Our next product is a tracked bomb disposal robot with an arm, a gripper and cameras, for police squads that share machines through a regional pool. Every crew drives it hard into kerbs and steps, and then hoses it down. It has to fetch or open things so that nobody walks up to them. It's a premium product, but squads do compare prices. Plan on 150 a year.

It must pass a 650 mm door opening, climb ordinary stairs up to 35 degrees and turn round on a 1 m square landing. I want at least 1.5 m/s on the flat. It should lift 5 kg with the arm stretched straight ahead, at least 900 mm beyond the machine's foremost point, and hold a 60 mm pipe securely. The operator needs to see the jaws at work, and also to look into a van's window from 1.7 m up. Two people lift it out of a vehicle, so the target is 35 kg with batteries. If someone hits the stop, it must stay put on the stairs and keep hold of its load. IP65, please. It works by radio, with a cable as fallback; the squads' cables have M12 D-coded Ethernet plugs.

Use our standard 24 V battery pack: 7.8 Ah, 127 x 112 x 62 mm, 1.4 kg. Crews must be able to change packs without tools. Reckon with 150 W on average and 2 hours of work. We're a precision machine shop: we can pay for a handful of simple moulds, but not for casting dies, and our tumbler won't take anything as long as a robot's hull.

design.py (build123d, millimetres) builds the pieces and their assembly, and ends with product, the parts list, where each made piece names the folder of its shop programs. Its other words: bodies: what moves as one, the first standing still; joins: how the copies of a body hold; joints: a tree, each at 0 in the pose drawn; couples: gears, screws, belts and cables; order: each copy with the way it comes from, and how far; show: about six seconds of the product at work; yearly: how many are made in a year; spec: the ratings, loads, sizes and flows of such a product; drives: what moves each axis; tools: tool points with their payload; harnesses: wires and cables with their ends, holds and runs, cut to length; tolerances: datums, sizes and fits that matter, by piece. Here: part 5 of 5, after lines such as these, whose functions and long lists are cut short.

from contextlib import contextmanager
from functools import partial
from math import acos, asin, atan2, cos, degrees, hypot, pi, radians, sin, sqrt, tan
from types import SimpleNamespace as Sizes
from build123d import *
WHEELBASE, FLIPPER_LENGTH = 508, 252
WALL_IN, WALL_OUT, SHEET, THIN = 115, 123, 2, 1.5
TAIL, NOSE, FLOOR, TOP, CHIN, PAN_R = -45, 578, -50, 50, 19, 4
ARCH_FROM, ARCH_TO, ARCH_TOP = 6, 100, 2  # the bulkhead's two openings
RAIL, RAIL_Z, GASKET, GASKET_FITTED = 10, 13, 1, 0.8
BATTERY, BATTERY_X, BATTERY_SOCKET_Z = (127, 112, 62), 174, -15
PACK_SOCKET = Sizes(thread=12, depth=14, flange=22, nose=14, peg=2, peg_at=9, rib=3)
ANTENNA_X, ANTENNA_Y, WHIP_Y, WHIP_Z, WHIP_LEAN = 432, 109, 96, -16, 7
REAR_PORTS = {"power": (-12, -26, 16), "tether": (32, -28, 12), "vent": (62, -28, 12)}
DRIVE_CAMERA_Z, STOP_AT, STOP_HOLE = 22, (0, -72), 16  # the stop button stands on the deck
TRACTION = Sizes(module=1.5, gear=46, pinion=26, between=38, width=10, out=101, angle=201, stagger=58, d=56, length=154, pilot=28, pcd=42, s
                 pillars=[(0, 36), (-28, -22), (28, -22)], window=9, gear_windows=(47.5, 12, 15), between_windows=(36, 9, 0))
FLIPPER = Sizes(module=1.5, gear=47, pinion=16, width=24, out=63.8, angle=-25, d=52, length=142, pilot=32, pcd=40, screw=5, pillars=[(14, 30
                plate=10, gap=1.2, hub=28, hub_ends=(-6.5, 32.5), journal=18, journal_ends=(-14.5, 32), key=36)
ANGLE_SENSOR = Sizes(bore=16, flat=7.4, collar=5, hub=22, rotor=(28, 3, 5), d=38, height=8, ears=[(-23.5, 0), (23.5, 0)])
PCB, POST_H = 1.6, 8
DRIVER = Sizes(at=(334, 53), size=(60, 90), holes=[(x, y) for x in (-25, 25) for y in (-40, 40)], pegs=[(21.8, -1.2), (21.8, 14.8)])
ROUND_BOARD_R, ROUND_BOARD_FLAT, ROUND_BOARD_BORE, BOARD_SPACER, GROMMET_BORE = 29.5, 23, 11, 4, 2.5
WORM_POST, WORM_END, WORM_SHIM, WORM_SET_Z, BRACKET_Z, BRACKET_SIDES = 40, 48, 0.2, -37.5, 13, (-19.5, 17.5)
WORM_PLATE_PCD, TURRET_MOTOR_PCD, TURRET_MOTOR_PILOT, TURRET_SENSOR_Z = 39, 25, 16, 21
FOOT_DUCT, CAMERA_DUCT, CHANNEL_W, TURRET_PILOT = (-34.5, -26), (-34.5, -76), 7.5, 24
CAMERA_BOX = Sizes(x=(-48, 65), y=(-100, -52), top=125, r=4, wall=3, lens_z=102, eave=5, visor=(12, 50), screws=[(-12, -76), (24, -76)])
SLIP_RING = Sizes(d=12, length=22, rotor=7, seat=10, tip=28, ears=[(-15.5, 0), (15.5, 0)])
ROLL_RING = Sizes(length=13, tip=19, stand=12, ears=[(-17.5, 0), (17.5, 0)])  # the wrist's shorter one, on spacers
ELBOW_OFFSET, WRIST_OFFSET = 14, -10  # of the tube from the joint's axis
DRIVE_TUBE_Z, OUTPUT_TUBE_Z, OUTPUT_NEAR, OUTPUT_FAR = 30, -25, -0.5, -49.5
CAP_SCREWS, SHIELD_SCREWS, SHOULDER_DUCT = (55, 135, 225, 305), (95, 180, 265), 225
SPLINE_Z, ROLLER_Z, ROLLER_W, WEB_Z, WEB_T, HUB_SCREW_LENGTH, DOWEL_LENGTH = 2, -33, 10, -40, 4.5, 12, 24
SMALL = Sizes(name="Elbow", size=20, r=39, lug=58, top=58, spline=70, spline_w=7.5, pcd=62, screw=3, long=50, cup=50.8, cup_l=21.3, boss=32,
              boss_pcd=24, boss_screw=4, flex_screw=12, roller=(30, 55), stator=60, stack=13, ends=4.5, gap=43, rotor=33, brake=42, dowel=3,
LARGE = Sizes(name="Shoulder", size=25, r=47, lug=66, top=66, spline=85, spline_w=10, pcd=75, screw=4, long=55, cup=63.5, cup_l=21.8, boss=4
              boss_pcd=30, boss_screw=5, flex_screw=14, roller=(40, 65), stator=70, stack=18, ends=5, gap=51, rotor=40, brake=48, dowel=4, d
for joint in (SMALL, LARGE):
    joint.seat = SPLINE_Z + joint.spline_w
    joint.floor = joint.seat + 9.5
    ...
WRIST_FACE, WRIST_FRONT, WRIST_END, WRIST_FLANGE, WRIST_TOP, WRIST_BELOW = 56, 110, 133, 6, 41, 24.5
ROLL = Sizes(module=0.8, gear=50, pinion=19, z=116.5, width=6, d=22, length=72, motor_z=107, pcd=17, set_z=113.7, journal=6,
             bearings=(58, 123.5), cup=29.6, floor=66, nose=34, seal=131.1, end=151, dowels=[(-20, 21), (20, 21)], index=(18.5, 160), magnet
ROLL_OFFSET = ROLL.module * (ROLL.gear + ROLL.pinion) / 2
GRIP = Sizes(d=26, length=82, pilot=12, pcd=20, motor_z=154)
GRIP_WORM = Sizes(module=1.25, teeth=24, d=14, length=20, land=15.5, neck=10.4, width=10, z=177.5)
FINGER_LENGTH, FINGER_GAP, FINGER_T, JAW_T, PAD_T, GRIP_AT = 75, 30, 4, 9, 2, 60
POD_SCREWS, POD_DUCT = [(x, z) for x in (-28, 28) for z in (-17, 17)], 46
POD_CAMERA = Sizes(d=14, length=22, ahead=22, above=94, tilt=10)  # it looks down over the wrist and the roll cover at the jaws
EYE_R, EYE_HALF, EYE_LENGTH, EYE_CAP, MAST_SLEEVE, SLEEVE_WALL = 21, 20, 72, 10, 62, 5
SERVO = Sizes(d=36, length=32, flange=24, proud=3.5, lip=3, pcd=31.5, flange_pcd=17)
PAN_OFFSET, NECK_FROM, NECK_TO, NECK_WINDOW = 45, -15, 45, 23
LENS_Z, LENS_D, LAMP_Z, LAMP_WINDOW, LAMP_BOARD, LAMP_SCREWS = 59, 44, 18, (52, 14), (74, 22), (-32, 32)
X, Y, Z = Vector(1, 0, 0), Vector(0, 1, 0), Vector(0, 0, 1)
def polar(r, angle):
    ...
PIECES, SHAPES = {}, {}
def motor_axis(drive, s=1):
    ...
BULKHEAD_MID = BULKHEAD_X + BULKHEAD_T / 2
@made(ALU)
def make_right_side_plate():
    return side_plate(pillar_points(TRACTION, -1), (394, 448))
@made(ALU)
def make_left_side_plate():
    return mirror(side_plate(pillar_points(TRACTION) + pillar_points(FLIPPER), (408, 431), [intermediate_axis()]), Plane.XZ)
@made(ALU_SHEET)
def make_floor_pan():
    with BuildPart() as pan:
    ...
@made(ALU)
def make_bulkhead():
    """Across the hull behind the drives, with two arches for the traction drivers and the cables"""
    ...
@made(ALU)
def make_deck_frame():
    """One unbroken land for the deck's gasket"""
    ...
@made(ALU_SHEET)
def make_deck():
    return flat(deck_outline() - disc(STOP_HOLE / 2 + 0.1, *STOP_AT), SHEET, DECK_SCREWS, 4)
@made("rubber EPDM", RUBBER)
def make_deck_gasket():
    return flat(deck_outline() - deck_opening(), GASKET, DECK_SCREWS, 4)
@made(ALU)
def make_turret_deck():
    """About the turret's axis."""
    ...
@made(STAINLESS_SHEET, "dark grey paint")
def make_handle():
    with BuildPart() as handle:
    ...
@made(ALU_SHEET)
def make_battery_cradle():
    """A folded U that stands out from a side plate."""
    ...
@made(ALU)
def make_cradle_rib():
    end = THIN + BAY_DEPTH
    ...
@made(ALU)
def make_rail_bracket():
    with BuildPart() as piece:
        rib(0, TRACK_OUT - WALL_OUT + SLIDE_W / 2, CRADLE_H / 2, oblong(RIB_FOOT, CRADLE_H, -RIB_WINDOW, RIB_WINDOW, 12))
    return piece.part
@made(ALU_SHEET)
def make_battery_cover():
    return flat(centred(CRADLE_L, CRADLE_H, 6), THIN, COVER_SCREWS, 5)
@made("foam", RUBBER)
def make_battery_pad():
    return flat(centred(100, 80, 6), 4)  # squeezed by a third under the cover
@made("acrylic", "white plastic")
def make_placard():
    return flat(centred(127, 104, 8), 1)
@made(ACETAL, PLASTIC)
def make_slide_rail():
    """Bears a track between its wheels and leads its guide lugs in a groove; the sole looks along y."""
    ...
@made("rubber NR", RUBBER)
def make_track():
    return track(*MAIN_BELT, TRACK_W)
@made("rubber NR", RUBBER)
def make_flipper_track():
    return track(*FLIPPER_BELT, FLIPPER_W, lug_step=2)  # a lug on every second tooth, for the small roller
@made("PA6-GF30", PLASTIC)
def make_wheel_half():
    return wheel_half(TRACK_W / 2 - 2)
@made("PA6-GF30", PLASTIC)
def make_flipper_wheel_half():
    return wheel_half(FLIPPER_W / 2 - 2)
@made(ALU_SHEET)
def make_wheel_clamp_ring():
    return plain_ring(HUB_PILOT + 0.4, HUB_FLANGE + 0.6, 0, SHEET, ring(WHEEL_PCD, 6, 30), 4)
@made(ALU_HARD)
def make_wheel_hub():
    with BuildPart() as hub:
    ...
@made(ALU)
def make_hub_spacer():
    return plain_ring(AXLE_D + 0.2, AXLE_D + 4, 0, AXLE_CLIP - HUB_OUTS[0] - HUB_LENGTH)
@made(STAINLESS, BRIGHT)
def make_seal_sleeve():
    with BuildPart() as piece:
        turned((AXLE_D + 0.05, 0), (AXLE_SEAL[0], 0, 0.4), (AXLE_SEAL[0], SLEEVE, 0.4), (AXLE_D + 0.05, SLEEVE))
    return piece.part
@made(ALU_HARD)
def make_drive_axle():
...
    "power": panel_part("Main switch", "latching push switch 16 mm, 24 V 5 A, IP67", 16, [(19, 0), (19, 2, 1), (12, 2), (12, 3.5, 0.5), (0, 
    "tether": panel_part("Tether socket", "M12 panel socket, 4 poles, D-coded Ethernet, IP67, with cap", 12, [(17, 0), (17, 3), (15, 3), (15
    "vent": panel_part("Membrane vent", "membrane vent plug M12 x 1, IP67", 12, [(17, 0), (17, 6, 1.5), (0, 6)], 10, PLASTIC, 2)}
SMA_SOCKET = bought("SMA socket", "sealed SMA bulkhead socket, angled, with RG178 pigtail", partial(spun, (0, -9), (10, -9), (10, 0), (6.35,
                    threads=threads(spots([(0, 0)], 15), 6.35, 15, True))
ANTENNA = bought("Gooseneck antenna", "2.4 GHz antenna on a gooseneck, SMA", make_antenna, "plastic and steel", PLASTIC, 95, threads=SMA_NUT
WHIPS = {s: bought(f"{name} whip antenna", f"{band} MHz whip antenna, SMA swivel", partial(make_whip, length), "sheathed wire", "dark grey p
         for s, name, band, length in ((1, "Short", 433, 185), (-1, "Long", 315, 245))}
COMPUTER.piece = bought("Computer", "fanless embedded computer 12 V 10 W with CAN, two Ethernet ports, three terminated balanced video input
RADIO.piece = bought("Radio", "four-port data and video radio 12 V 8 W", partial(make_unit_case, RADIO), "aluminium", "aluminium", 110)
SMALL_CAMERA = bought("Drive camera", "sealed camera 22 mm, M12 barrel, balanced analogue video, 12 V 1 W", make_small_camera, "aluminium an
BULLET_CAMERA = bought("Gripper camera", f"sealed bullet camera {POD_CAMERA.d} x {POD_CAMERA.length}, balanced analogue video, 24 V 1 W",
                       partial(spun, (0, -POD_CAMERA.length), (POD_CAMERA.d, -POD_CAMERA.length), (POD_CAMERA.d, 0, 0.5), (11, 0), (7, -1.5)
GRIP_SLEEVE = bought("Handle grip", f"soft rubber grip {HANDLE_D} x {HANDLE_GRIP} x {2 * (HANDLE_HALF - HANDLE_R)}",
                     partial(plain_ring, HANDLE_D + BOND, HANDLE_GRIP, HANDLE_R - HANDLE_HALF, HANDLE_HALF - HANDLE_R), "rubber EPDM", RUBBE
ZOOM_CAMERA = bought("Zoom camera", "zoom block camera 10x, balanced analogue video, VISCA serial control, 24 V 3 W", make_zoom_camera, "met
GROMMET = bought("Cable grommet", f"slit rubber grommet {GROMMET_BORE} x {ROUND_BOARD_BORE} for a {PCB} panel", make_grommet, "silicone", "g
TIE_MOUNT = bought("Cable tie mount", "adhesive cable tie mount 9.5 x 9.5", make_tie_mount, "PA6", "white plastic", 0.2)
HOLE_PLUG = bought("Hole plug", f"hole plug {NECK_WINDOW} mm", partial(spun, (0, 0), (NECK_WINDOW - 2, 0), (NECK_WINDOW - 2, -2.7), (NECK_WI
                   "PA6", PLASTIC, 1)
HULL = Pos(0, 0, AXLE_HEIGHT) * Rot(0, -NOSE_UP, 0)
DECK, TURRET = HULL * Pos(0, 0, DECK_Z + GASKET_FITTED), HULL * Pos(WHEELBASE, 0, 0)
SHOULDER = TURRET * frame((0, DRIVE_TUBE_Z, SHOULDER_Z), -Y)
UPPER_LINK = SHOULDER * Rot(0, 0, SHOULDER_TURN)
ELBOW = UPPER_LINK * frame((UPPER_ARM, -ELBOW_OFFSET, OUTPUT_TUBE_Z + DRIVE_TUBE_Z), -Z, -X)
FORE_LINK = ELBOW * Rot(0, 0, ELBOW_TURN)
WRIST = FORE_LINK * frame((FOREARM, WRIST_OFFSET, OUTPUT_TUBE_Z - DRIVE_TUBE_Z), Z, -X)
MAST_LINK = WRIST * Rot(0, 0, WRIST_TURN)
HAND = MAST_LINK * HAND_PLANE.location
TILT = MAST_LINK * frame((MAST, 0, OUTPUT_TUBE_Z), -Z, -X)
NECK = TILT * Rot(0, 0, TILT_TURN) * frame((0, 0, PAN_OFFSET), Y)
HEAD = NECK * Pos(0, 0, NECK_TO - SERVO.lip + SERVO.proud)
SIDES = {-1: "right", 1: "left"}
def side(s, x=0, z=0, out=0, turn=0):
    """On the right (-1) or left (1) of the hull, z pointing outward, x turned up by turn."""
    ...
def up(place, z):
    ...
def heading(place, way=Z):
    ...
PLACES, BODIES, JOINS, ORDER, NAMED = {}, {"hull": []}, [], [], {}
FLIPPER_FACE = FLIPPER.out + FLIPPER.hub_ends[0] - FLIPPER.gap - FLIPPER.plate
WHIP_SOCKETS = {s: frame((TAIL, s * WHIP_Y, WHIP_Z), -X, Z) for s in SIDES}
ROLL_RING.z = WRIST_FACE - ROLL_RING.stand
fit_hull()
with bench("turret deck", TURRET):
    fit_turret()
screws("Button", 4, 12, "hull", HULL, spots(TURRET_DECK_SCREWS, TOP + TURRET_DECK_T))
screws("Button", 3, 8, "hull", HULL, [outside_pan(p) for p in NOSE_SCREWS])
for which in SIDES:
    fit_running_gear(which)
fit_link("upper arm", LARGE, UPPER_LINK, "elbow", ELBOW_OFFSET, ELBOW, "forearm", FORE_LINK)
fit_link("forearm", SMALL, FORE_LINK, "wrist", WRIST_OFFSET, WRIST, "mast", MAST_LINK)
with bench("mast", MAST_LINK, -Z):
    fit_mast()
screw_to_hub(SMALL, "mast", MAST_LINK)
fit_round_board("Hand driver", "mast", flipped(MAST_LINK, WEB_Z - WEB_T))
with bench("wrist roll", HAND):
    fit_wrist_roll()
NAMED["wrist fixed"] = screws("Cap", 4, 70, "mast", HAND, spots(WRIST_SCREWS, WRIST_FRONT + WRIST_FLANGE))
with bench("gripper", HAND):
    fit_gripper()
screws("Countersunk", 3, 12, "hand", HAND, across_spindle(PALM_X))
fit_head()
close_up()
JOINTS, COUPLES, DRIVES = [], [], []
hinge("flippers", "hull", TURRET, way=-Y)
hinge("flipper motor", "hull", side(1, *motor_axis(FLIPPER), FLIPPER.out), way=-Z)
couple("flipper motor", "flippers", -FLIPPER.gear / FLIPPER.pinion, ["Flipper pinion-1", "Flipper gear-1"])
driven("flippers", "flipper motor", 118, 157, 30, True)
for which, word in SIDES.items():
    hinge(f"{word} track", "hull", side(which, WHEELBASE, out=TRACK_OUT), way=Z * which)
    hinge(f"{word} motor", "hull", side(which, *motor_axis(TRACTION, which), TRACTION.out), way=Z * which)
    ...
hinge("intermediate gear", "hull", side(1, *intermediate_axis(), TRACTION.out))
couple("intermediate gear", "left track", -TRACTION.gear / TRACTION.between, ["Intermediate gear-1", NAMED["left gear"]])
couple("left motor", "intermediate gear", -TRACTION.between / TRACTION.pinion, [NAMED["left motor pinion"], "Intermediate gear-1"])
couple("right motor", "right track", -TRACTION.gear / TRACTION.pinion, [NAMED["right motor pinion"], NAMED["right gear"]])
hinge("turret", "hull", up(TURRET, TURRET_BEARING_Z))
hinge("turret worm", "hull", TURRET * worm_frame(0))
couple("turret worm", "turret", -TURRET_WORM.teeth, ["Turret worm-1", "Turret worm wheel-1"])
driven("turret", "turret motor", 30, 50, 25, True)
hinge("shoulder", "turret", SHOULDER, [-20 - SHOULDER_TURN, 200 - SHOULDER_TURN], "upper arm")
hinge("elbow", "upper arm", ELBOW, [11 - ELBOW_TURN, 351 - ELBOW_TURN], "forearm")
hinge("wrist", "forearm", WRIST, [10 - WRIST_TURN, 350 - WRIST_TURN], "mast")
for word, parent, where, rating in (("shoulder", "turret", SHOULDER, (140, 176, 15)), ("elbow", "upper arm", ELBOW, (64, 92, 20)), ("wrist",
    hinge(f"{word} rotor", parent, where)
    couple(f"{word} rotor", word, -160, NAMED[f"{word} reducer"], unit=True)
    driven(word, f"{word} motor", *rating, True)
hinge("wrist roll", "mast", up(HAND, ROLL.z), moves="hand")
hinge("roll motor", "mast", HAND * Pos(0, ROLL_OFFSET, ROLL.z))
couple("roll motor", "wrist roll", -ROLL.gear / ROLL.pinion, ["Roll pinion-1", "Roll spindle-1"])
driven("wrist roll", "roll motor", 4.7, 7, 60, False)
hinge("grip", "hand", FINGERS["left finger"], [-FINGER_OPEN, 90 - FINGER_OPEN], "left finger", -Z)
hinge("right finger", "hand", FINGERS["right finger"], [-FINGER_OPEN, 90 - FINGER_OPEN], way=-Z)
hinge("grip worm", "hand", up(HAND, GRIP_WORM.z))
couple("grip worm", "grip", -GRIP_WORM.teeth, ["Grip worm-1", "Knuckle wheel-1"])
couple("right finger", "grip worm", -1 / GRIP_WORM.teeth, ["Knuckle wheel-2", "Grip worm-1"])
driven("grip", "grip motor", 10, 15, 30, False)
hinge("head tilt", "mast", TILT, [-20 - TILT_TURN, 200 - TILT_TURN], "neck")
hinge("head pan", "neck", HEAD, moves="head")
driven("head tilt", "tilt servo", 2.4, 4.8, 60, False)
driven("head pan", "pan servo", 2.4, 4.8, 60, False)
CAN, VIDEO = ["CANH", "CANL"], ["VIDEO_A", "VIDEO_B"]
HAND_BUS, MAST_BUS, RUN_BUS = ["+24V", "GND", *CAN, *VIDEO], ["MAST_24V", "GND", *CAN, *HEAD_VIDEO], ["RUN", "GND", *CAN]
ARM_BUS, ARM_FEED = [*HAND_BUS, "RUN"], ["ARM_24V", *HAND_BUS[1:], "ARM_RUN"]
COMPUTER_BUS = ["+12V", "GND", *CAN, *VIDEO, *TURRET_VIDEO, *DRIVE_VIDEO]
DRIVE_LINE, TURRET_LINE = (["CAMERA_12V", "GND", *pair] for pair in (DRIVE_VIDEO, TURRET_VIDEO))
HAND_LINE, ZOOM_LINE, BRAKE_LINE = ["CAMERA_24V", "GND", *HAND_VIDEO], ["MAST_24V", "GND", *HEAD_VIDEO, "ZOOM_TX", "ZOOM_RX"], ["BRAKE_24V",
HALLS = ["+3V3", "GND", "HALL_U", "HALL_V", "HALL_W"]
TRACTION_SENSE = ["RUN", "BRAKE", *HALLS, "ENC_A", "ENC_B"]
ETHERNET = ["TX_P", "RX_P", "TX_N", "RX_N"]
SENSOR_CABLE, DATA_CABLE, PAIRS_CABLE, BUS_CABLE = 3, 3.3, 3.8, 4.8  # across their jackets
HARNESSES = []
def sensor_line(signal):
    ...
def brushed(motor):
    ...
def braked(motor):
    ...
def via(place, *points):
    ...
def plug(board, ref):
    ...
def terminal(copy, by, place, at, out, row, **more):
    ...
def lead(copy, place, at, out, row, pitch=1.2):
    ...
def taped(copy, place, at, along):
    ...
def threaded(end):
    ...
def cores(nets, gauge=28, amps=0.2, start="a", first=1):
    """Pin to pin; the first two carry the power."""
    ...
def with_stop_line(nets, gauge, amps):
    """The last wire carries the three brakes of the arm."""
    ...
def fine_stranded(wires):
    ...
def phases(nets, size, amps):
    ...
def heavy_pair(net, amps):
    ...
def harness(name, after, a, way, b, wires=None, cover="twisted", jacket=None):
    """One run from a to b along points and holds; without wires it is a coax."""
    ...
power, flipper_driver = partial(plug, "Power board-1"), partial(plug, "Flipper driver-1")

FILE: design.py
def wire_hull():
    wire, on_floor = partial(harness, after=NAMED["hull fitted"]), lambda x, y: taped("Floor pan-1", HULL, (x, y, FLOOR + 1.3), X)
    in_arch = lambda y, r=1.7, way=-X: taped("Bulkhead-1", HULL, (BULKHEAD_MID, y, ARCH_TOP - r), way)
    on_motor = lambda s, y, r: taped(NAMED[f"{SIDES[s]} motor"][0], HULL, (motor_axis(TRACTION, s)[0], y, motor_axis(TRACTION, s)[1] + TRACTION.d / 2 + r), -X)
    for s, battery, heat, supply, can in ((1, "J1", "J15", "J3", "J5"), (-1, "J2", "J16", "J4", "J6")):
        hand, name, middle, (x, z) = SIDES[s], SIDES[s].capitalize(), -s * DRIVER.at[1], motor_axis(TRACTION, s)
        driver = partial(plug, NAMED[f"{hand} driver"])
        tail = lambda y, pitch: lead(NAMED[f"{hand} motor"][0], HULL * Pos(x, y - 46 * s, z) * Rot(0, 40, 0), (1.5 - TRACTION.d / 2, 0, 0), -X, Y, pitch)
        socket = lambda z, pitch: lead(NAMED[f"{hand} socket"], HULL, (BATTERY_X, s * (WALL_OUT - PACK_SOCKET.depth), BATTERY_SOCKET_Z + z), -Y * s, X, pitch)
        wire(f"{name} battery", a=socket(1, 4), way=via(HULL, (BATTERY_X, 18 + 68 * s, 5)), b=power(battery), wires=heavy_pair(f"BATTERY_{hand.upper()}", 18), cover=None)
        wire(f"{name} thermistor", a=socket(-3, 1.2), way=via(HULL, (BATTERY_X + 6, 20 + 78 * s, -22)), b=power(heat), wires=cores([f"HEAT_{hand.upper()}", "GND"], amps=0.01))
        wire(f"{name} track supply", a=power(supply), way=via(HULL, (298, 20 - 36 * s, 0), (330, 34 - 48 * s, -3)), b=driver("J1"), wires=heavy_pair(f"TRACK_{hand.upper()}>+24V", 13.8), cover=None)
        wire(f"{name} track CAN", a=power(can), way=[*via(HULL, (304, 4 - 42 * s, -10)), in_arch(middle - 16, 2, X), *via(HULL, (351, middle - 30, -8))], b=driver("J3"),
             wires=cores(RUN_BUS, 24, 0.4), jacket=PAIRS_CABLE)
        # The right motor's leads cross the left motor.
        wire(f"{name} track phases", a=tail(7, 4), way=[*[on_motor(1, 56, 3.4)] * (s < 0), *via(HULL, (364, middle + 8, 4))], b=driver("J2"), wires=phases("VUW", "AWG14 silicone", 13.8), cover=None)
        wire(f"{name} track sense", a=tail(-8, 1.2), way=[*[on_motor(1, 37, 1.6)] * (s < 0), *via(HULL, (365, middle - 16, -2))], b=driver("J4"), wires=cores(TRACTION_SENSE, 26, 0.4))
    wire("Flipper driver supply", a=power("J7"), way=via(HULL, (228, -40, -8)), b=flipper_driver("J1"), wires=cores(["FLIPPER_24V>+24V", "GND", *CAN, "RUN"], 18, 7))
    wire("Computer", a=power("J11"), way=via(HULL, (150, -26, -17)), b=terminal("Computer-1", "JST XH 10", HULL, (122, -42, -30), X, Y), wires=cores(COMPUTER_BUS, 22, 0.9))
    wire("Radio supply", a=power("J12"), way=via(HULL, (146, 42, -18)), b=terminal("Radio-1", "JST XH 2", HULL, (107, 38, -32), X, Y), wires=cores(["+12V", "GND"], 22, 0.7))
    wire("Radio link", a=terminal("Computer-1", "JST GH 4", HULL, (90, -23, -30), Y, X), way=via(HULL, (80, 2, -24)), b=terminal("Radio-1", "JST GH 4", HULL, (70, 26, -32), -Y, X),
         wires=cores(ETHERNET), jacket=DATA_CABLE)
    port = lambda name: terminal(NAMED[name], "solder", HULL, (TAIL - SHEET + PORT_DEPTH, *REAR_PORTS[name][:2]), X, Y, pitch=2.2)
    wire("Tether", a=port("tether"), way=via(HULL, (22, 14, -32)), b=terminal("Computer-1", "JST PH 4", HULL, (38, -23, -30), Y, X), wires=cores(ETHERNET), jacket=DATA_CABLE)
    stop = terminal("Emergency stop button-1", "JST XH 2", DECK, (*STOP_AT, SHEET - PORT_DEPTH), -Z, X)
    for name, end, way, y, ref, nets, pin, socket_y, amps in (("Power", port("power"), via(HULL, (10, -4, -42)), 6, "J13", ("KEY", "ON"), 2, 27, 3),
                                                              ("Stop", stop, [*via(HULL, (4, -90, -24), (8, -80, -44)), taped("Floor pan-1", HULL, (8, -48, FLOOR + 1.3), Y), *via(HULL, (14, -12, -46))], -8, "J14", ("STOP", "RUN"), 5, 12, 2.2)):
        wire(f"{name} button", a=end, way=[*way, on_floor(72, y), *via(HULL, (144, socket_y, -20))], b=power(ref),
             wires=[[nets[0], "a.1", "b.1", "AWG22 PTFE red", amps], [nets[1], "a.2", f"b.{pin}", "AWG22 PTFE orange", amps]])
    radio = lambda x, y, out: terminal("Radio-1", "SMA", HULL, (x, y, -32), out, Y, keyed="by a label that names its socket")
    for s, y, way in ((1, 74, []), (-1, 40, [*via(HULL, (-18, -78, -12)), taped("Floor pan-1", HULL, (TAIL + 1.1, -36, -8), Y), *via(HULL, (-10, 14, -10))])):
        wire(f"{SIDES[s].capitalize()} whip", a=lead(NAMED[f"{SIDES[s]} whip"], HULL * WHIP_SOCKETS[s], (0, 0, -9), -Z, Y), way=way, b=radio(37, y, -X))
    wire("Flipper motor", a=lead(NAMED["flipper motor"][0], side(1, *motor_axis(FLIPPER), turn=30), (0, 1.5 - FLIPPER.d / 2, FLIPPER_FACE - FLIPPER.length + 10), -Y, Z, 1.8),
         way=[*via(HULL, (508, -80, 20)), on_motor(-1, -76, 2.4), *via(HULL, (362, -86, 12)), in_arch(-86, 2.4)], b=flipper_driver("J2"), wires=cores(braked("FLIP"), 18, 6.2))
    wire("Flipper angle", a=lead(NAMED["flippers sensor"][0], side(1, WHEELBASE, turn=FLIPPER_SENSOR_TURN), (0, -ANGLE_SENSOR.d / 2, FLIPPER_FACE - 5), -Y, X),
         way=[on_motor(-1, 27, 1.1), on_motor(1, -18, 1.1), *via(HULL, (362, -28, 8)), in_arch(-31, 1.5), *via(HULL, (275, -42, -8))],
         b=flipper_driver("J4"), wires=cores(sensor_line("FLIP_ANGLE"), amps=0.02), jacket=SENSOR_CABLE)
    wire("Drive camera", a=lead(NAMED["drive camera"], HULL, (NOSE - 6, 11, DRIVE_CAMERA_Z), Y, Z), b=power("J10"), wires=cores(DRIVE_LINE, 24),
         way=[taped("Floor pan-1", HULL, (NOSE - 1.5, 26, DRIVE_CAMERA_Z), Y), *via(HULL, (562, 41, 22)), taped("Flipper motor plate-1", HULL, (WHEELBASE, FLIPPER_FACE - 1.3, 21.5), -X),
              on_motor(1, 45, 1.3), in_arch(47), *via(HULL, (284, 78, -8))])

    # These come off with the turret deck, once their plugs are pulled under the main deck.
    wire, under_deck = partial(harness, after="@turret deck"), lambda x, y: taped("Turret deck-1", HULL, (x, y, TOP - 1.8), -X)
    for s, y, arch, way in ((1, 76, 70, [(160, 92, -2)]), (-1, 58, -93, [(165, -92, 3), (140, -50, -4), (140, 30, -12)])):
        wire(f"{SIDES[s].capitalize()} antenna", a=lead(NAMED[f"{SIDES[s]} antenna"], HULL, (ANTENNA_X - 5, s * ANTENNA_Y, TOP - 4.5), -X, Y),
             way=[*via(HULL, (376, arch + 12 * s, 28)), in_arch(arch, 1.1), taped(f"{SIDES[s].capitalize()} side plate-1", HULL, (240, s * (WALL_IN - 1.1), 2), -X), *via(HULL, *way)], b=radio(107, y, X))
    wire("Turret motor", a=lead(NAMED["turret motor"][0], TURRET * worm_frame(5 - WORM_END - TURRET_MOTOR_L), (0, -14.5, 0), -Y, Z, 1.8), way=via(HULL, (348, -52, -3), (330, -58, -3)),
         b=flipper_driver("J3"), wires=cores(braked("TURN"), 18, 3.5))
    wire("Turret angle", a=lead(NAMED["turret sensor"][0], TURRET * Rot(0, 0, 150), (ANGLE_SENSOR.d / 2, 0, TURRET_SENSOR_Z + 1.5), X, Y), b=flipper_driver("J5"),
         way=[*via(HULL, (464, 14, 22)), under_deck(420, 6), *via(HULL, (378, -12, 24)), in_arch(-24, 1.5), *via(HULL, (296, -34, 8), (270, -70, -8))],
         wires=cores(sensor_line("TURN_ANGLE"), amps=0.02), jacket=SENSOR_CABLE)
    for name, ref, y, z, way, wires in (("Arm feed", "J8", 24, 14, [in_arch(14, 2.5), *via(HULL, (302, 15, -10))], with_stop_line(ARM_FEED, 22, 2.8)),
                                        ("Turret camera feed", "J9", 31, 16.8, [in_arch(26, 2), *via(HULL, (284, 27, -8))], cores(TURRET_LINE, 24))):
        wire(name, a=lead(NAMED["turret ring"][0], TURRET, (0, 7.5 if z < BRACKET_Z + 2 else 6, z), Y, X), b=power(ref), wires=wires, jacket=BUS_CABLE if len(wires) > 4 else PAIRS_CABLE,
             way=[*via(HULL, (492, y, z), (462, y, z + 4)), under_deck(420, y), *via(HULL, (378, y - 6, 24)), *way])


def wire_joint(name, j, place):
    """The leads of stator, Hall sensors and brake come up the well beside the end shield."""
    wire, driver = partial(harness, after=NAMED[f"{name} driver"], cover=None), lambda ref: threaded(plug(NAMED[f"{name} driver"], ref))
    wire(f"{name.capitalize()} motor", a=lead(NAMED[f"{name} motor"][0], place, (j.stator / 2 - 2.5, 0, j.stack_z + j.stack + 2.4), X, Y, 1.4),
         way=via(place, (j.r + 3, 0, j.top - 3), (j.r - 1, -5, j.top + 7.5)), b=driver("J3"), wires=phases("UVW", "AWG22 PTFE", 2.7))
    wire(f"{name.capitalize()} brake", a=lead(NAMED[f"{name} brake"], place, (j.brake / 2, 0, j.top - 11), X, Y),
         way=via(place, (j.r + 1, -4, j.top - 3), (j.r - 3, -12, j.top + 6)), b=driver("J4"), wires=cores(BRAKE_LINE, 26, 0.3))
    wire(f"{name.capitalize()} Halls", a=lead(NAMED[f"{name} motor"][0], place, (j.stator / 2 - 2.5, 0, j.stack_z + j.stack + j.ends - 0.4), X, Y, 0.9),
         way=via(place, (j.r + 4, 3, j.top - 8), (j.r - 2, 2, j.top + 2.4)), b=driver("J5"), wires=cores(HALLS, amps=0.02))


def wire_arm():
    wire, hand, driver = partial(harness, after=NAMED["arm fitted"]), partial(plug, "Hand driver-1"), lambda name, ref: threaded(plug(NAMED[f"{name} driver"], ref))
    shoulder, rotor_top = SHOULDER * Rot(0, 0, SHOULDER_DUCT), BRACKET_Z + 2 + SLIP_RING.tip
    grommet = lambda board, place, z: {"by": NAMED[f"grommet of {board}"], "at": up(place, z).position, "along": heading(place, -Z)}
    through = lambda name, j, place: [*via(place, (-4, 0, j.top + 10)), grommet(NAMED[f"{name} driver"], place, j.top + BOARD_SPACER + PCB / 2), *via(place, (0, 0, ROLLER_Z - 4))]
    # The slip ring's leads are laid in the open channel; the shoulder's foot and the camera box are threaded over their ends, and the plugs' housings go on last.
    wire("Turret", after=NAMED["channel open"], a=lead(NAMED["turret ring"][1], TURRET, (0, 1, rotor_top), Z, X), wires=with_stop_line(ARM_BUS, 22, 2.8),
         b={**driver("shoulder", "J1"), "after": NAMED["shoulder fixed"]},
         way=[*via(TURRET, (-3, -1, 60), (-14, -9, 65.5), (-29, -20.5, 65.5), (*FOOT_DUCT, 74)), *via(shoulder, (50, 2, 59), (52, 5, 69), (42, 8, 75))])
    wire("Turret camera", after=NAMED["channel open"], a=lead(NAMED["turret ring"][1], TURRET, (0, -1.5, rotor_top), Z, X), wires=cores(TURRET_LINE, 24),
         way=via(TURRET, (-1, -4, 59), (-12, -11.5, 64), (-32, -28, 63.5), (-34.5, -68, 64.5), (*CAMERA_DUCT, 76), (0, CAMERA_DUCT[1], 98)),
         b=terminal(NAMED["turret camera"], "JST PH 4", TURRET, (CAMERA_BOX.x[1] - CAMERA_BOX.wall - 12, CAMERA_DUCT[1], CAMERA_BOX.lens_z), -X, Y, fitted_in_place=True,
                    after=NAMED["turret camera"]))
    for name, j, place, body, link, to, far, offset in (("shoulder", LARGE, shoulder, "upper arm", UPPER_LINK, "elbow", ELBOW, ELBOW_OFFSET),
                                                        ("elbow", SMALL, ELBOW, "forearm", FORE_LINK, "wrist", WRIST, WRIST_OFFSET)):
        way = [*through(name, j, place), *via(link, (10, 0, -48.5)), {"tie": NAMED[f"{body} tie"], "at": via(link, (j.r - 10, 0, WEB_Z - WEB_T - 4.4))[0], "along": heading(link, X)},
               *via(link, (j.lug - 12, 0, -38), (j.lug + 8, 0, OUTPUT_TUBE_Z)), *via(far, (SMALL.lug + 8, offset, DRIVE_TUBE_Z), (48, offset / 2 + 4, 42), (47, 7, SMALL.top + 3), (38, 8, SMALL.top + 9))]
        wire(f"{name.capitalize()} to {to}", a=driver(name, "J2"), way=way, b=driver(to, "J1"), wires=fine_stranded(with_stop_line(ARM_BUS, 24, 2.2)), cover=None)
        # Loose wires twist in the hollow shaft, between grommet and tie; from the tie on they lie in a braid.
        run = HARNESSES[-1]["runs"][0]["via"]
        HARNESSES[-1]["runs"] = [run[:run.index("h2") + 1], {"via": run[run.index("h2"):], "cover": "braid"}]
    for name, j, place in (("shoulder", LARGE, shoulder), ("elbow", SMALL, ELBOW), ("wrist", SMALL, WRIST)):
        wire_joint(name, j, place)
    wire("Wrist to hand", a=driver("wrist", "J2"), b=threaded(hand("J1")), wires=fine_stranded(cores(HAND_BUS, 24, 1.8)), cover=None,
         way=[*through("wrist", SMALL, WRIST), grommet("Hand driver-1", MAST_LINK, WEB_Z - WEB_T - BOARD_SPACER - PCB / 2), *via(MAST_LINK, (0, -5, -54.5))])
    wire("Roll motor", a=lead(NAMED["roll motor"][0], HAND, (0, ROLL_OFFSET - 9.5, 42), -Y, Z, 0.9), way=via(MAST_LINK, (-42, 11, -38), (-38, 7.5, -51)), b=hand("J3"), wires=cores(brushed("ROLL"), 26, 0.4))
    wire("Grip feed", a=lead(NAMED["roll ring"][0], HAND, (0, -SLIP_RING.d / 2, ROLL_RING.z + 3), -Y, Z, 0.9), way=via(MAST_LINK, (-46, -7.5, -36), (-40, -6, -51)), b=hand("J4"),
         wires=cores(brushed("GRIP"), 26, 0.9))
    tail = GRIP.motor_z - GRIP.length
    service_coil = via(HAND, (0, 0, ROLL.floor), *[(*polar(10, 60 * k), ROLL.floor + 2 + 0.3 * k) for k in range(6)])
    wire("Grip motor", after=NAMED["wrist fixed"], a=lead(NAMED["roll ring"][1], HAND, (0, 0, ROLL_RING.z + ROLL_RING.tip), Z, Y, 1), way=service_coil, wires=cores(brushed("GRIP"), 26, 0.9),
         b=terminal(NAMED["grip motor"][0], "solder", HAND, (7, -2, tail), -Z, X, pitch=1.1), cover=None)
    wire("Roll index", a=lead("Index switch-1", HAND, (*polar(*ROLL.index), ROLL.z - 33.5), -Z, Y, 0.9), b=threaded(hand("J6")), wires=cores(sensor_line("ROLL_INDEX"), amps=0.01),
         way=[*via(HAND, (*polar(*ROLL.index), WRIST_FACE)), *via(MAST_LINK, (-44, 5, -45), (-34, 0, -47))])
    pod = MAST_LINK * on_pod_seat([(0, 0)], GASKET_FITTED)[0]
    wire("Gripper camera", after="@camera pod", a=lead("Gripper camera-1", pod * POD_LENS, (0, 0, -POD_CAMERA.length), -Z, X), b=threaded(hand("J5")), wires=cores(HAND_LINE, 26),
         way=via(MAST_LINK, (28, 93, OUTPUT_TUBE_Z), (43, 79, OUTPUT_TUBE_Z), (POD_DUCT, 64, OUTPUT_TUBE_Z), (POD_DUCT, 38, OUTPUT_TUBE_Z), (POD_DUCT, 22, OUTPUT_TUBE_Z), (POD_DUCT, 12, -40), (38, 9, -52)))
    servo = lambda name, place, x, z: terminal(NAMED[name][0], "JST PH 6", place, (x, 0, z - SERVO.lip - SERVO.length), -Z, Y, fitted_in_place=True, keyed="both sockets are alike and joined")
    wire("Mast", a=hand("J2"), way=[*via(MAST_LINK, (42, -6, -50), (48, -3, -33), (66, 0, OUTPUT_TUBE_Z)), *via(TILT, (85, 0, 0), (52, 0, 0), (32, 0, -16), (21, 0, -25))],
         b=servo("tilt servo", TILT, 12.5, EYE_HALF), wires=cores(MAST_BUS, 24, 1.1))
    wire("Neck", a=servo("tilt servo", TILT, -12.5, EYE_HALF), way=[*via(TILT, (-6, 0, -25), (0, 0, -14), (0, 0, 24)), *via(NECK, (8, 11, -5))], b=servo("pan servo", NECK, 11.5, NECK_TO),
         wires=fine_stranded(cores(MAST_BUS, 24, 0.7)), cover=None, after="@neck")
    wire("Pan feed", a=servo("pan servo", NECK, -11.5, NECK_TO), way=via(NECK, (-9, -11, -6)), b=lead(NAMED["pan ring"][0], NECK, (0, -SLIP_RING.d / 2, NECK_FROM + 6), -Y, X),
         wires=cores(MAST_BUS, 24, 0.3), after="@neck cap")
    wire("Head", a=lead(NAMED["pan ring"][1], NECK, (0, 0, NECK_FROM + 2 + SLIP_RING.tip), Z, X, 1), way=via(HEAD, (0, 0, 4), (5, -6, 16)), b=threaded(plug("Lamp board-1", "J1")),
         wires=cores(MAST_BUS, 26, 0.3))
    wire("Zoom camera", a=plug("Lamp board-1", "J2"), way=via(HEAD, (-8, 17, 18)), b=terminal("Zoom camera-1", "JST GH 6", HEAD, (-20, 15, LENS_Z - 25), -Z, Y), wires=cores(ZOOM_LINE, 26))


wire_hull()
wire_arm()

def copies(piece):
    shape = Compound(SHAPES[piece]().solids())
    return [Compound(shape.wrapped.Moved(place.wrapped)) for place in PLACES[piece]]


if __name__ == "__main__":
    assembly = Compound(children=[
        *copies("Left side plate"),  # Left side plate
        *copies("Bearing carrier"),  # Bearing carrier
        *copies("Drive axle"),  # Drive axle
        *copies("O ring 18x1.2"),  # O ring 18x1.2
        *copies("Flanged bush 18"),  # Flanged bush 18
        *copies("Bearing 6906 outer ring"),  # Bearing 6906 outer ring
        *copies("Bearing 6906 inner ring"),  # Bearing 6906 inner ring
        *copies("Seal sleeve"),  # Seal sleeve
        *copies("Shaft seal"),  # Shaft seal
        *copies("Countersunk screw M4x12 thread lock"),  # Countersunk screw M4x12 thread lock
        *copies("Key 4x10"),  # Key 4x10
        *copies("Axle gear"),  # Axle gear
        *copies("Circlip 30"),  # Circlip 30
        *copies("Intermediate axle"),  # Intermediate axle
        *copies("Bearing 6801 outer ring"),  # Bearing 6801 outer ring
        *copies("Bearing 6801 inner ring"),  # Bearing 6801 inner ring
        *copies("Intermediate gear"),  # Intermediate gear
        *copies("Circlip 12"),  # Circlip 12
        *copies("Countersunk screw M5x16 thread lock"),  # Countersunk screw M5x16 thread lock
        *copies("Traction motor plate"),  # Traction motor plate
        *copies("Short pillar"),  # Short pillar
        *copies("Traction motor"),  # Traction motor
        *copies("Traction motor shaft"),  # Traction motor shaft
        *copies("Traction pinion"),  # Traction pinion
        *copies("End washer M4"),  # End washer M4
        *copies("Button screw M4x10 thread lock"),  # Button screw M4x10 thread lock
        *copies("Countersunk screw M5x40 thread lock"),  # Countersunk screw M5x40 thread lock
        *copies("Lock nut M5"),  # Lock nut M5
        *copies("Idler axle"),  # Idler axle
        *copies("O ring 36x2"),  # O ring 36x2
        *copies("Tension block"),  # Tension block
        *copies("Sealing washer M6"),  # Sealing washer M6
        *copies("Cap screw M6x80 nylon patch"),  # Cap screw M6x80 nylon patch
        *copies("Battery socket"),  # Battery socket
        *copies("Panel nut 12"),  # Panel nut 12
        *copies("Flipper motor plate"),  # Flipper motor plate
        *copies("Long pillar"),  # Long pillar
        *copies("Flipper sensor case"),  # Flipper sensor case
        *copies("Flipper sensor hub"),  # Flipper sensor hub
        *copies("Cap screw M2.5x8 thread lock"),  # Cap screw M2.5x8 thread lock
        *copies("Flipper motor"),  # Flipper motor
        *copies("Flipper motor shaft"),  # Flipper motor shaft
        *copies("Countersunk screw M5x20 thread lock"),  # Countersunk screw M5x20 thread lock
        *copies("Pinion spacer"),  # Pinion spacer
        *copies("Flipper pinion"),  # Flipper pinion
        *copies("Flipper shaft"),  # Flipper shaft
        *copies("Key 5x36"),  # Key 5x36
        *copies("Clutch hub"),  # Clutch hub
        *copies("Clutch lining"),  # Clutch lining
        *copies("Clutch bush"),  # Clutch bush
        *copies("Flipper gear"),  # Flipper gear
        *copies("Clutch plate"),  # Clutch plate
        *copies("Clutch disc spring"),  # Clutch disc spring
        *copies("Clutch nut thread lock"),  # Clutch nut thread lock
        *copies("Set screw M3x4 thread lock"),  # Set screw M3x4 thread lock
        *copies("Flipper outer plate"),  # Flipper outer plate
        *copies("Flanged bush 28"),  # Flanged bush 28
        *copies("Countersunk screw M5x75 thread lock"),  # Countersunk screw M5x75 thread lock
        *copies("Bulkhead"),  # Bulkhead
        *copies("Deck frame"),  # Deck frame
        *copies("Button screw M4x16 thread lock"),  # Button screw M4x16 thread lock
        *copies("Right side plate"),  # Right side plate
        *copies("Countersunk screw M4x16 thread lock"),  # Countersunk screw M4x16 thread lock
        *copies("Floor pan"),  # Floor pan
        *copies("Clinch standoff M3"),  # Clinch standoff M3
        *copies("Sealing washer M5"),  # Sealing washer M5
        *copies("Cap screw M5x35 nylon patch"),  # Cap screw M5x35 nylon patch
        *copies("Handle"),  # Handle
        *copies("Handle grip"),  # Handle grip
        *copies("Cap screw M5x20 thread lock"),  # Cap screw M5x20 thread lock
        *copies("Main switch"),  # Main switch
        *copies("Panel nut 16"),  # Panel nut 16
        *copies("Tether socket"),  # Tether socket
        *copies("Membrane vent"),  # Membrane vent
        *copies("SMA socket"),  # SMA socket
        *copies("Panel nut 6.35"),  # Panel nut 6.35
        *copies("Drive camera"),  # Drive camera
        *copies("Traction driver"),  # Traction driver
        *copies("Power board"),  # Power board
        *copies("Flipper driver"),  # Flipper driver
        *copies("Button screw M3x5 thread lock"),  # Button screw M3x5 thread lock
        *copies("Computer"),  # Computer
        *copies("Radio"),  # Radio
        *copies("Turret deck"),  # Turret deck
        *copies("Turret housing"),  # Turret housing
        *copies("Crossed roller bearing 50 outer ring"),  # Crossed roller bearing 50 outer ring
        *copies("Crossed roller bearing 50 inner ring"),  # Crossed roller bearing 50 inner ring
        *copies("Turret retainer"),  # Turret retainer
        *copies("Countersunk screw M3x10 thread lock"),  # Countersunk screw M3x10 thread lock
        *copies("Turret hub"),  # Turret hub
        *copies("O ring 84x2"),  # O ring 84x2
        *copies("Countersunk screw M4x8 thread lock"),  # Countersunk screw M4x8 thread lock
        *copies("Turret worm wheel"),  # Turret worm wheel
        *copies("Turret sleeve"),  # Turret sleeve
        *copies("Slip ring coupling"),  # Slip ring coupling
        *copies("Worm bracket"),  # Worm bracket
        *copies("Turret worm"),  # Turret worm
        *copies("Shim ring"),  # Shim ring
        *copies("Bearing 7000 outer ring"),  # Bearing 7000 outer ring
        *copies("Bearing 7000 inner ring"),  # Bearing 7000 inner ring
        *copies("Worm end plate"),  # Worm end plate
        *copies("Turret motor"),  # Turret motor
        *copies("Turret motor shaft"),  # Turret motor shaft
        *copies("Cap screw M3x10 thread lock"),  # Cap screw M3x10 thread lock
        *copies("Turret plate"),  # Turret plate
        *copies("Countersunk screw M5x30 thread lock"),  # Countersunk screw M5x30 thread lock
        *copies("Slip ring strap"),  # Slip ring strap
        *copies("Slip ring body"),  # Slip ring body
        *copies("Slip ring rotor"),  # Slip ring rotor
        *copies("Cap screw M2.5x6 thread lock"),  # Cap screw M2.5x6 thread lock
        *copies("Board spacer 8"),  # Board spacer 8
        *copies("Angle sensor case"),  # Angle sensor case
        *copies("Angle sensor hub"),  # Angle sensor hub
        *copies("Cap screw M2.5x16 thread lock"),  # Cap screw M2.5x16 thread lock
        *copies("Channel cover"),  # Channel cover
        *copies("Shoulder drive housing"),  # Shoulder drive housing
        *copies("Bearing 6804 outer ring"),  # Bearing 6804 outer ring
        *copies("Bearing 6804 inner ring"),  # Bearing 6804 inner ring
        *copies("Shoulder motor stator"),  # Shoulder motor stator
        *copies("Shoulder rotor shaft"),  # Shoulder rotor shaft
        *copies("Shoulder motor rotor"),  # Shoulder motor rotor
        *copies("Shoulder brake hub"),  # Shoulder brake hub
        *copies("Shoulder wave generator"),  # Shoulder wave generator
        *copies("Shoulder end shield"),  # Shoulder end shield
        *copies("Shoulder brake"),  # Shoulder brake
        *copies("Countersunk screw M2.5x12 thread lock"),  # Countersunk screw M2.5x12 thread lock
        *copies("Shoulder circular spline"),  # Shoulder circular spline
        *copies("Shoulder nose"),  # Shoulder nose
        *copies("O ring 82x2"),  # O ring 82x2
        *copies("Crossed roller bearing 40 outer ring"),  # Crossed roller bearing 40 outer ring
        *copies("Crossed roller bearing 40 inner ring"),  # Crossed roller bearing 40 inner ring
        *copies("Shoulder output hub"),  # Shoulder output hub
        *copies("Dowel 4x24"),  # Dowel 4x24
        *copies("Shoulder flexspline"),  # Shoulder flexspline
        *copies("Shoulder cup washer"),  # Shoulder cup washer
        *copies("Cap screw M5x14 thread lock"),  # Cap screw M5x14 thread lock
        *copies("Shoulder cable tube"),  # Shoulder cable tube
        *copies("Shoulder retainer"),  # Shoulder retainer
        *copies("Cap screw M4x55 thread lock"),  # Cap screw M4x55 thread lock
        *copies("Output encoder ring"),  # Output encoder ring
        *copies("Board spacer 4"),  # Board spacer 4
        *copies("Joint driver"),  # Joint driver
        *copies("Cap screw M2.5x10 thread lock"),  # Cap screw M2.5x10 thread lock
        *copies("Cable grommet"),  # Cable grommet
        *copies("Cap screw M5x16 thread lock"),  # Cap screw M5x16 thread lock
        *copies("Button screw M4x12 thread lock"),  # Button screw M4x12 thread lock
        *copies("Button screw M3x8 thread lock"),  # Button screw M3x8 thread lock
        *copies("Battery cradle"),  # Battery cradle
        *copies("Cradle rib"),  # Cradle rib
        *copies("Rail bracket"),  # Rail bracket
        *copies("Slide rail"),  # Slide rail
        *copies("Idler hub"),  # Idler hub
        *copies("Bearing 6803 outer ring"),  # Bearing 6803 outer ring
        *copies("Bearing 6803 inner ring"),  # Bearing 6803 inner ring
        *copies("Circlip 17"),  # Circlip 17
        *copies("Key 4x14"),  # Key 4x14
        *copies("Wheel hub"),  # Wheel hub
        *copies("Wheel half"),  # Wheel half
        *copies("Track cords"),  # Track cords
        *copies("Track"),  # Track
        *copies("Wheel clamp ring"),  # Wheel clamp ring
        *copies("Hub spacer"),  # Hub spacer
        *copies("Flipper wheel half"),  # Flipper wheel half
        *copies("Flipper arm"),  # Flipper arm
        *copies("Flipper hub"),  # Flipper hub
        *copies("Thrust ring"),  # Thrust ring
        *copies("Dowel 6x16"),  # Dowel 6x16
        *copies("Flipper guide"),  # Flipper guide
        *copies("Flipper skid"),  # Flipper skid
        *copies("Button screw M4x25 thread lock"),  # Button screw M4x25 thread lock
        *copies("Tip axle"),  # Tip axle
        *copies("Tip roller"),  # Tip roller
        *copies("Washer M6"),  # Washer M6
        *copies("Button screw M6x20 thread lock"),  # Button screw M6x20 thread lock
        *copies("Release pin"),  # Release pin
        *copies("Flipper track cords"),  # Flipper track cords
        *copies("Flipper track"),  # Flipper track
        *copies("Shoulder output housing"),  # Shoulder output housing
        *copies("Cable bush"),  # Cable bush
        *copies("Upper arm tube"),  # Upper arm tube
        *copies("Blind rivet"),  # Blind rivet
        *copies("Cable tie mount"),  # Cable tie mount
        *copies("Elbow drive housing"),  # Elbow drive housing
        *copies("Elbow motor stator"),  # Elbow motor stator
        *copies("Elbow rotor shaft"),  # Elbow rotor shaft
        *copies("Elbow motor rotor"),  # Elbow motor rotor
        *copies("Elbow brake hub"),  # Elbow brake hub
        *copies("Elbow wave generator"),  # Elbow wave generator
        *copies("Elbow end shield"),  # Elbow end shield
        *copies("Elbow brake"),  # Elbow brake
        *copies("Elbow circular spline"),  # Elbow circular spline
        *copies("Elbow nose"),  # Elbow nose
        *copies("O ring 67x2"),  # O ring 67x2
        *copies("Crossed roller bearing 30 outer ring"),  # Crossed roller bearing 30 outer ring
        *copies("Crossed roller bearing 30 inner ring"),  # Crossed roller bearing 30 inner ring
        *copies("Elbow output hub"),  # Elbow output hub
        *copies("Dowel 3x24"),  # Dowel 3x24
        *copies("Elbow flexspline"),  # Elbow flexspline
        *copies("Elbow cup washer"),  # Elbow cup washer
        *copies("Cap screw M4x12 thread lock"),  # Cap screw M4x12 thread lock
        *copies("Elbow cable tube"),  # Elbow cable tube
        *copies("Elbow retainer"),  # Elbow retainer
        *copies("Cap screw M3x50 thread lock"),  # Cap screw M3x50 thread lock
        *copies("Cap screw M5x12 thread lock"),  # Cap screw M5x12 thread lock
        *copies("Elbow output housing"),  # Elbow output housing
        *copies("Forearm tube"),  # Forearm tube
        *copies("Wrist drive housing"),  # Wrist drive housing
        *copies("Wrist output housing"),  # Wrist output housing
        *copies("Mast tube"),  # Mast tube
        *copies("Tilt eye"),  # Tilt eye
        *copies("Mast sleeve"),  # Mast sleeve
        *copies("Head servo case"),  # Head servo case
        *copies("Head servo output"),  # Head servo output
        *copies("Countersunk screw M2.5x8 thread lock"),  # Countersunk screw M2.5x8 thread lock
        *copies("Hand driver"),  # Hand driver
        *copies("Roll housing"),  # Roll housing
        *copies("Dowel 3x12"),  # Dowel 3x12
        *copies("Index switch"),  # Index switch
        *copies("Roll motor"),  # Roll motor
        *copies("Roll motor shaft"),  # Roll motor shaft
        *copies("Roll pinion"),  # Roll pinion
        *copies("Set screw M3x3 thread lock"),  # Set screw M3x3 thread lock
        *copies("Roll spindle"),  # Roll spindle
        *copies("Index magnet"),  # Index magnet
        *copies("O ring 32x1.5"),  # O ring 32x1.5
        *copies("Roll cover"),  # Roll cover
        *copies("Bearing 6707 outer ring"),  # Bearing 6707 outer ring
        *copies("Bearing 6707 inner ring"),  # Bearing 6707 inner ring
        *copies("Pinion bush"),  # Pinion bush
        *copies("Board spacer 12"),  # Board spacer 12
        *copies("Roll slip ring body"),  # Roll slip ring body
        *copies("Roll slip ring rotor"),  # Roll slip ring rotor
        *copies("Cap screw M2.5x20 thread lock"),  # Cap screw M2.5x20 thread lock
        *copies("Cap screw M4x70 thread lock"),  # Cap screw M4x70 thread lock
        *copies("Palm"),  # Palm
        *copies("Grip motor"),  # Grip motor
        *copies("Grip motor shaft"),  # Grip motor shaft
        *copies("Countersunk screw M3x8 thread lock"),  # Countersunk screw M3x8 thread lock
        *copies("Grip worm"),  # Grip worm
        *copies("Grip shim ring"),  # Grip shim ring
        *copies("Grip gear case"),  # Grip gear case
        *copies("Thrust bearing housing washer"),  # Thrust bearing housing washer
        *copies("Thrust bearing shaft washer with balls"),  # Thrust bearing shaft washer with balls
        *copies("Knuckle wheel"),  # Knuckle wheel
        *copies("Knuckle seal"),  # Knuckle seal
        *copies("Cap screw M3x25 thread lock"),  # Cap screw M3x25 thread lock
        *copies("Finger plate"),  # Finger plate
        *copies("Jaw"),  # Jaw
        *copies("Button screw M3x10 thread lock"),  # Button screw M3x10 thread lock
        *copies("Tip pad"),  # Tip pad
        *copies("Jaw pad"),  # Jaw pad
        *copies("Gripper cheek"),  # Gripper cheek
        *copies("Pivot pin"),  # Pivot pin
        *copies("Circlip 8"),  # Circlip 8
        *copies("Countersunk screw M3x12 thread lock"),  # Countersunk screw M3x12 thread lock
        *copies("Neck"),  # Neck
        *copies("Neck cap"),  # Neck cap
        *copies("Button screw M2.5x8 thread lock"),  # Button screw M2.5x8 thread lock
        *copies("Head frame"),  # Head frame
        *copies("Button screw M2.5x16 thread lock"),  # Button screw M2.5x16 thread lock
        *copies("Lamp board"),  # Lamp board
        *copies("Nut M2.5"),  # Nut M2.5
        *copies("Zoom camera"),  # Zoom camera
        *copies("Head roof"),  # Head roof
        *copies("Lens window"),  # Lens window
        *copies("Lamp window"),  # Lamp window
        *copies("Hole plug"),  # Hole plug
        *copies("Head cover"),  # Head cover
        *copies("Shoulder drive cap"),  # Shoulder drive cap
        *copies("Elbow drive cap"),  # Elbow drive cap
        *copies("Wrist drive cap"),  # Wrist drive cap
        *copies("Shoulder output cap"),  # Shoulder output cap
        *copies("Elbow output cap"),  # Elbow output cap
        *copies("Pod gasket"),  # Pod gasket
        *copies("Camera pod"),  # Camera pod
        *copies("Gripper camera"),  # Gripper camera
        *copies("Button screw M3x8 nylon patch"),  # Button screw M3x8 nylon patch
        *copies("Wrist output cap"),  # Wrist output cap
        *copies("Cap screw M2.5x12 thread lock"),  # Cap screw M2.5x12 thread lock
        *copies("Tilt cap"),  # Tilt cap
        *copies("Camera box"),  # Camera box
        *copies("Camera lid"),  # Camera lid
        *copies("Deck gasket"),  # Deck gasket
        *copies("Deck"),  # Deck
        *copies("Emergency stop button"),  # Emergency stop button
        *copies("Gooseneck antenna"),  # Gooseneck antenna
        *copies("Long whip antenna"),  # Long whip antenna
        *copies("Battery"),  # Battery
        *copies("Battery cover"),  # Battery cover
        *copies("Battery pad"),  # Battery pad
        *copies("Placard"),  # Placard
        *copies("Thumb screw M5"),  # Thumb screw M5
        *copies("Short whip antenna"),  # Short whip antenna
    ])

product = {
    "name": "Tracked bomb disposal robot",
    "yearly": 150,
    "pieces": PIECES,
    "bodies": BODIES,
    "joins": JOINS,
    "joints": JOINTS,
    "couples": COUPLES,
    "drives": DRIVES,
    # At full reach the payload is lifted ahead only, with the flippers down in front; to the side the hull would tip.
    # The computer limits reach and speed by the absolute angles of turret, flippers and joints, the hull's tilt and the shoulder's current.
    "tools": [{"on": "Palm-1", "at": up(HAND, GRIP_WORM.z + GRIP_AT).position, "payload_kg": 5}],
    "harnesses": HARNESSES,
    # The dowel holes of each flipper are reamed through arm and hub at once, with the screws tight; the dowels go in with retaining compound.
    "tolerances": {"together": [["Flipper arm", "Flipper hub"]]},
    "order": ORDER,
    "spec": {"grams": 35000, "volts": 24, "watts": 150, "run_hours": 2, "ip": 65, "use": "vehicle, outdoor"},
    "show": [
        {"move": {"left track": 360, "right track": 360, "head pan": 50, "head tilt": 15}, "seconds": 1.2},
        {"move": {"shoulder": -62, "elbow": -32, "wrist": 5, "grip": 55, "head pan": 0, "head tilt": -15}, "seconds": 1.6},
        {"move": {"wrist roll": 90, "grip": -4}, "seconds": 0.8},
        {"move": {"shoulder": -15, "elbow": -35, "wrist": 10, "turret": -75, "head tilt": 0}, "seconds": 1.6},
        {"move": {"flippers": 60, "left track": 0, "right track": 0}, "seconds": 1.2},
    ],
}
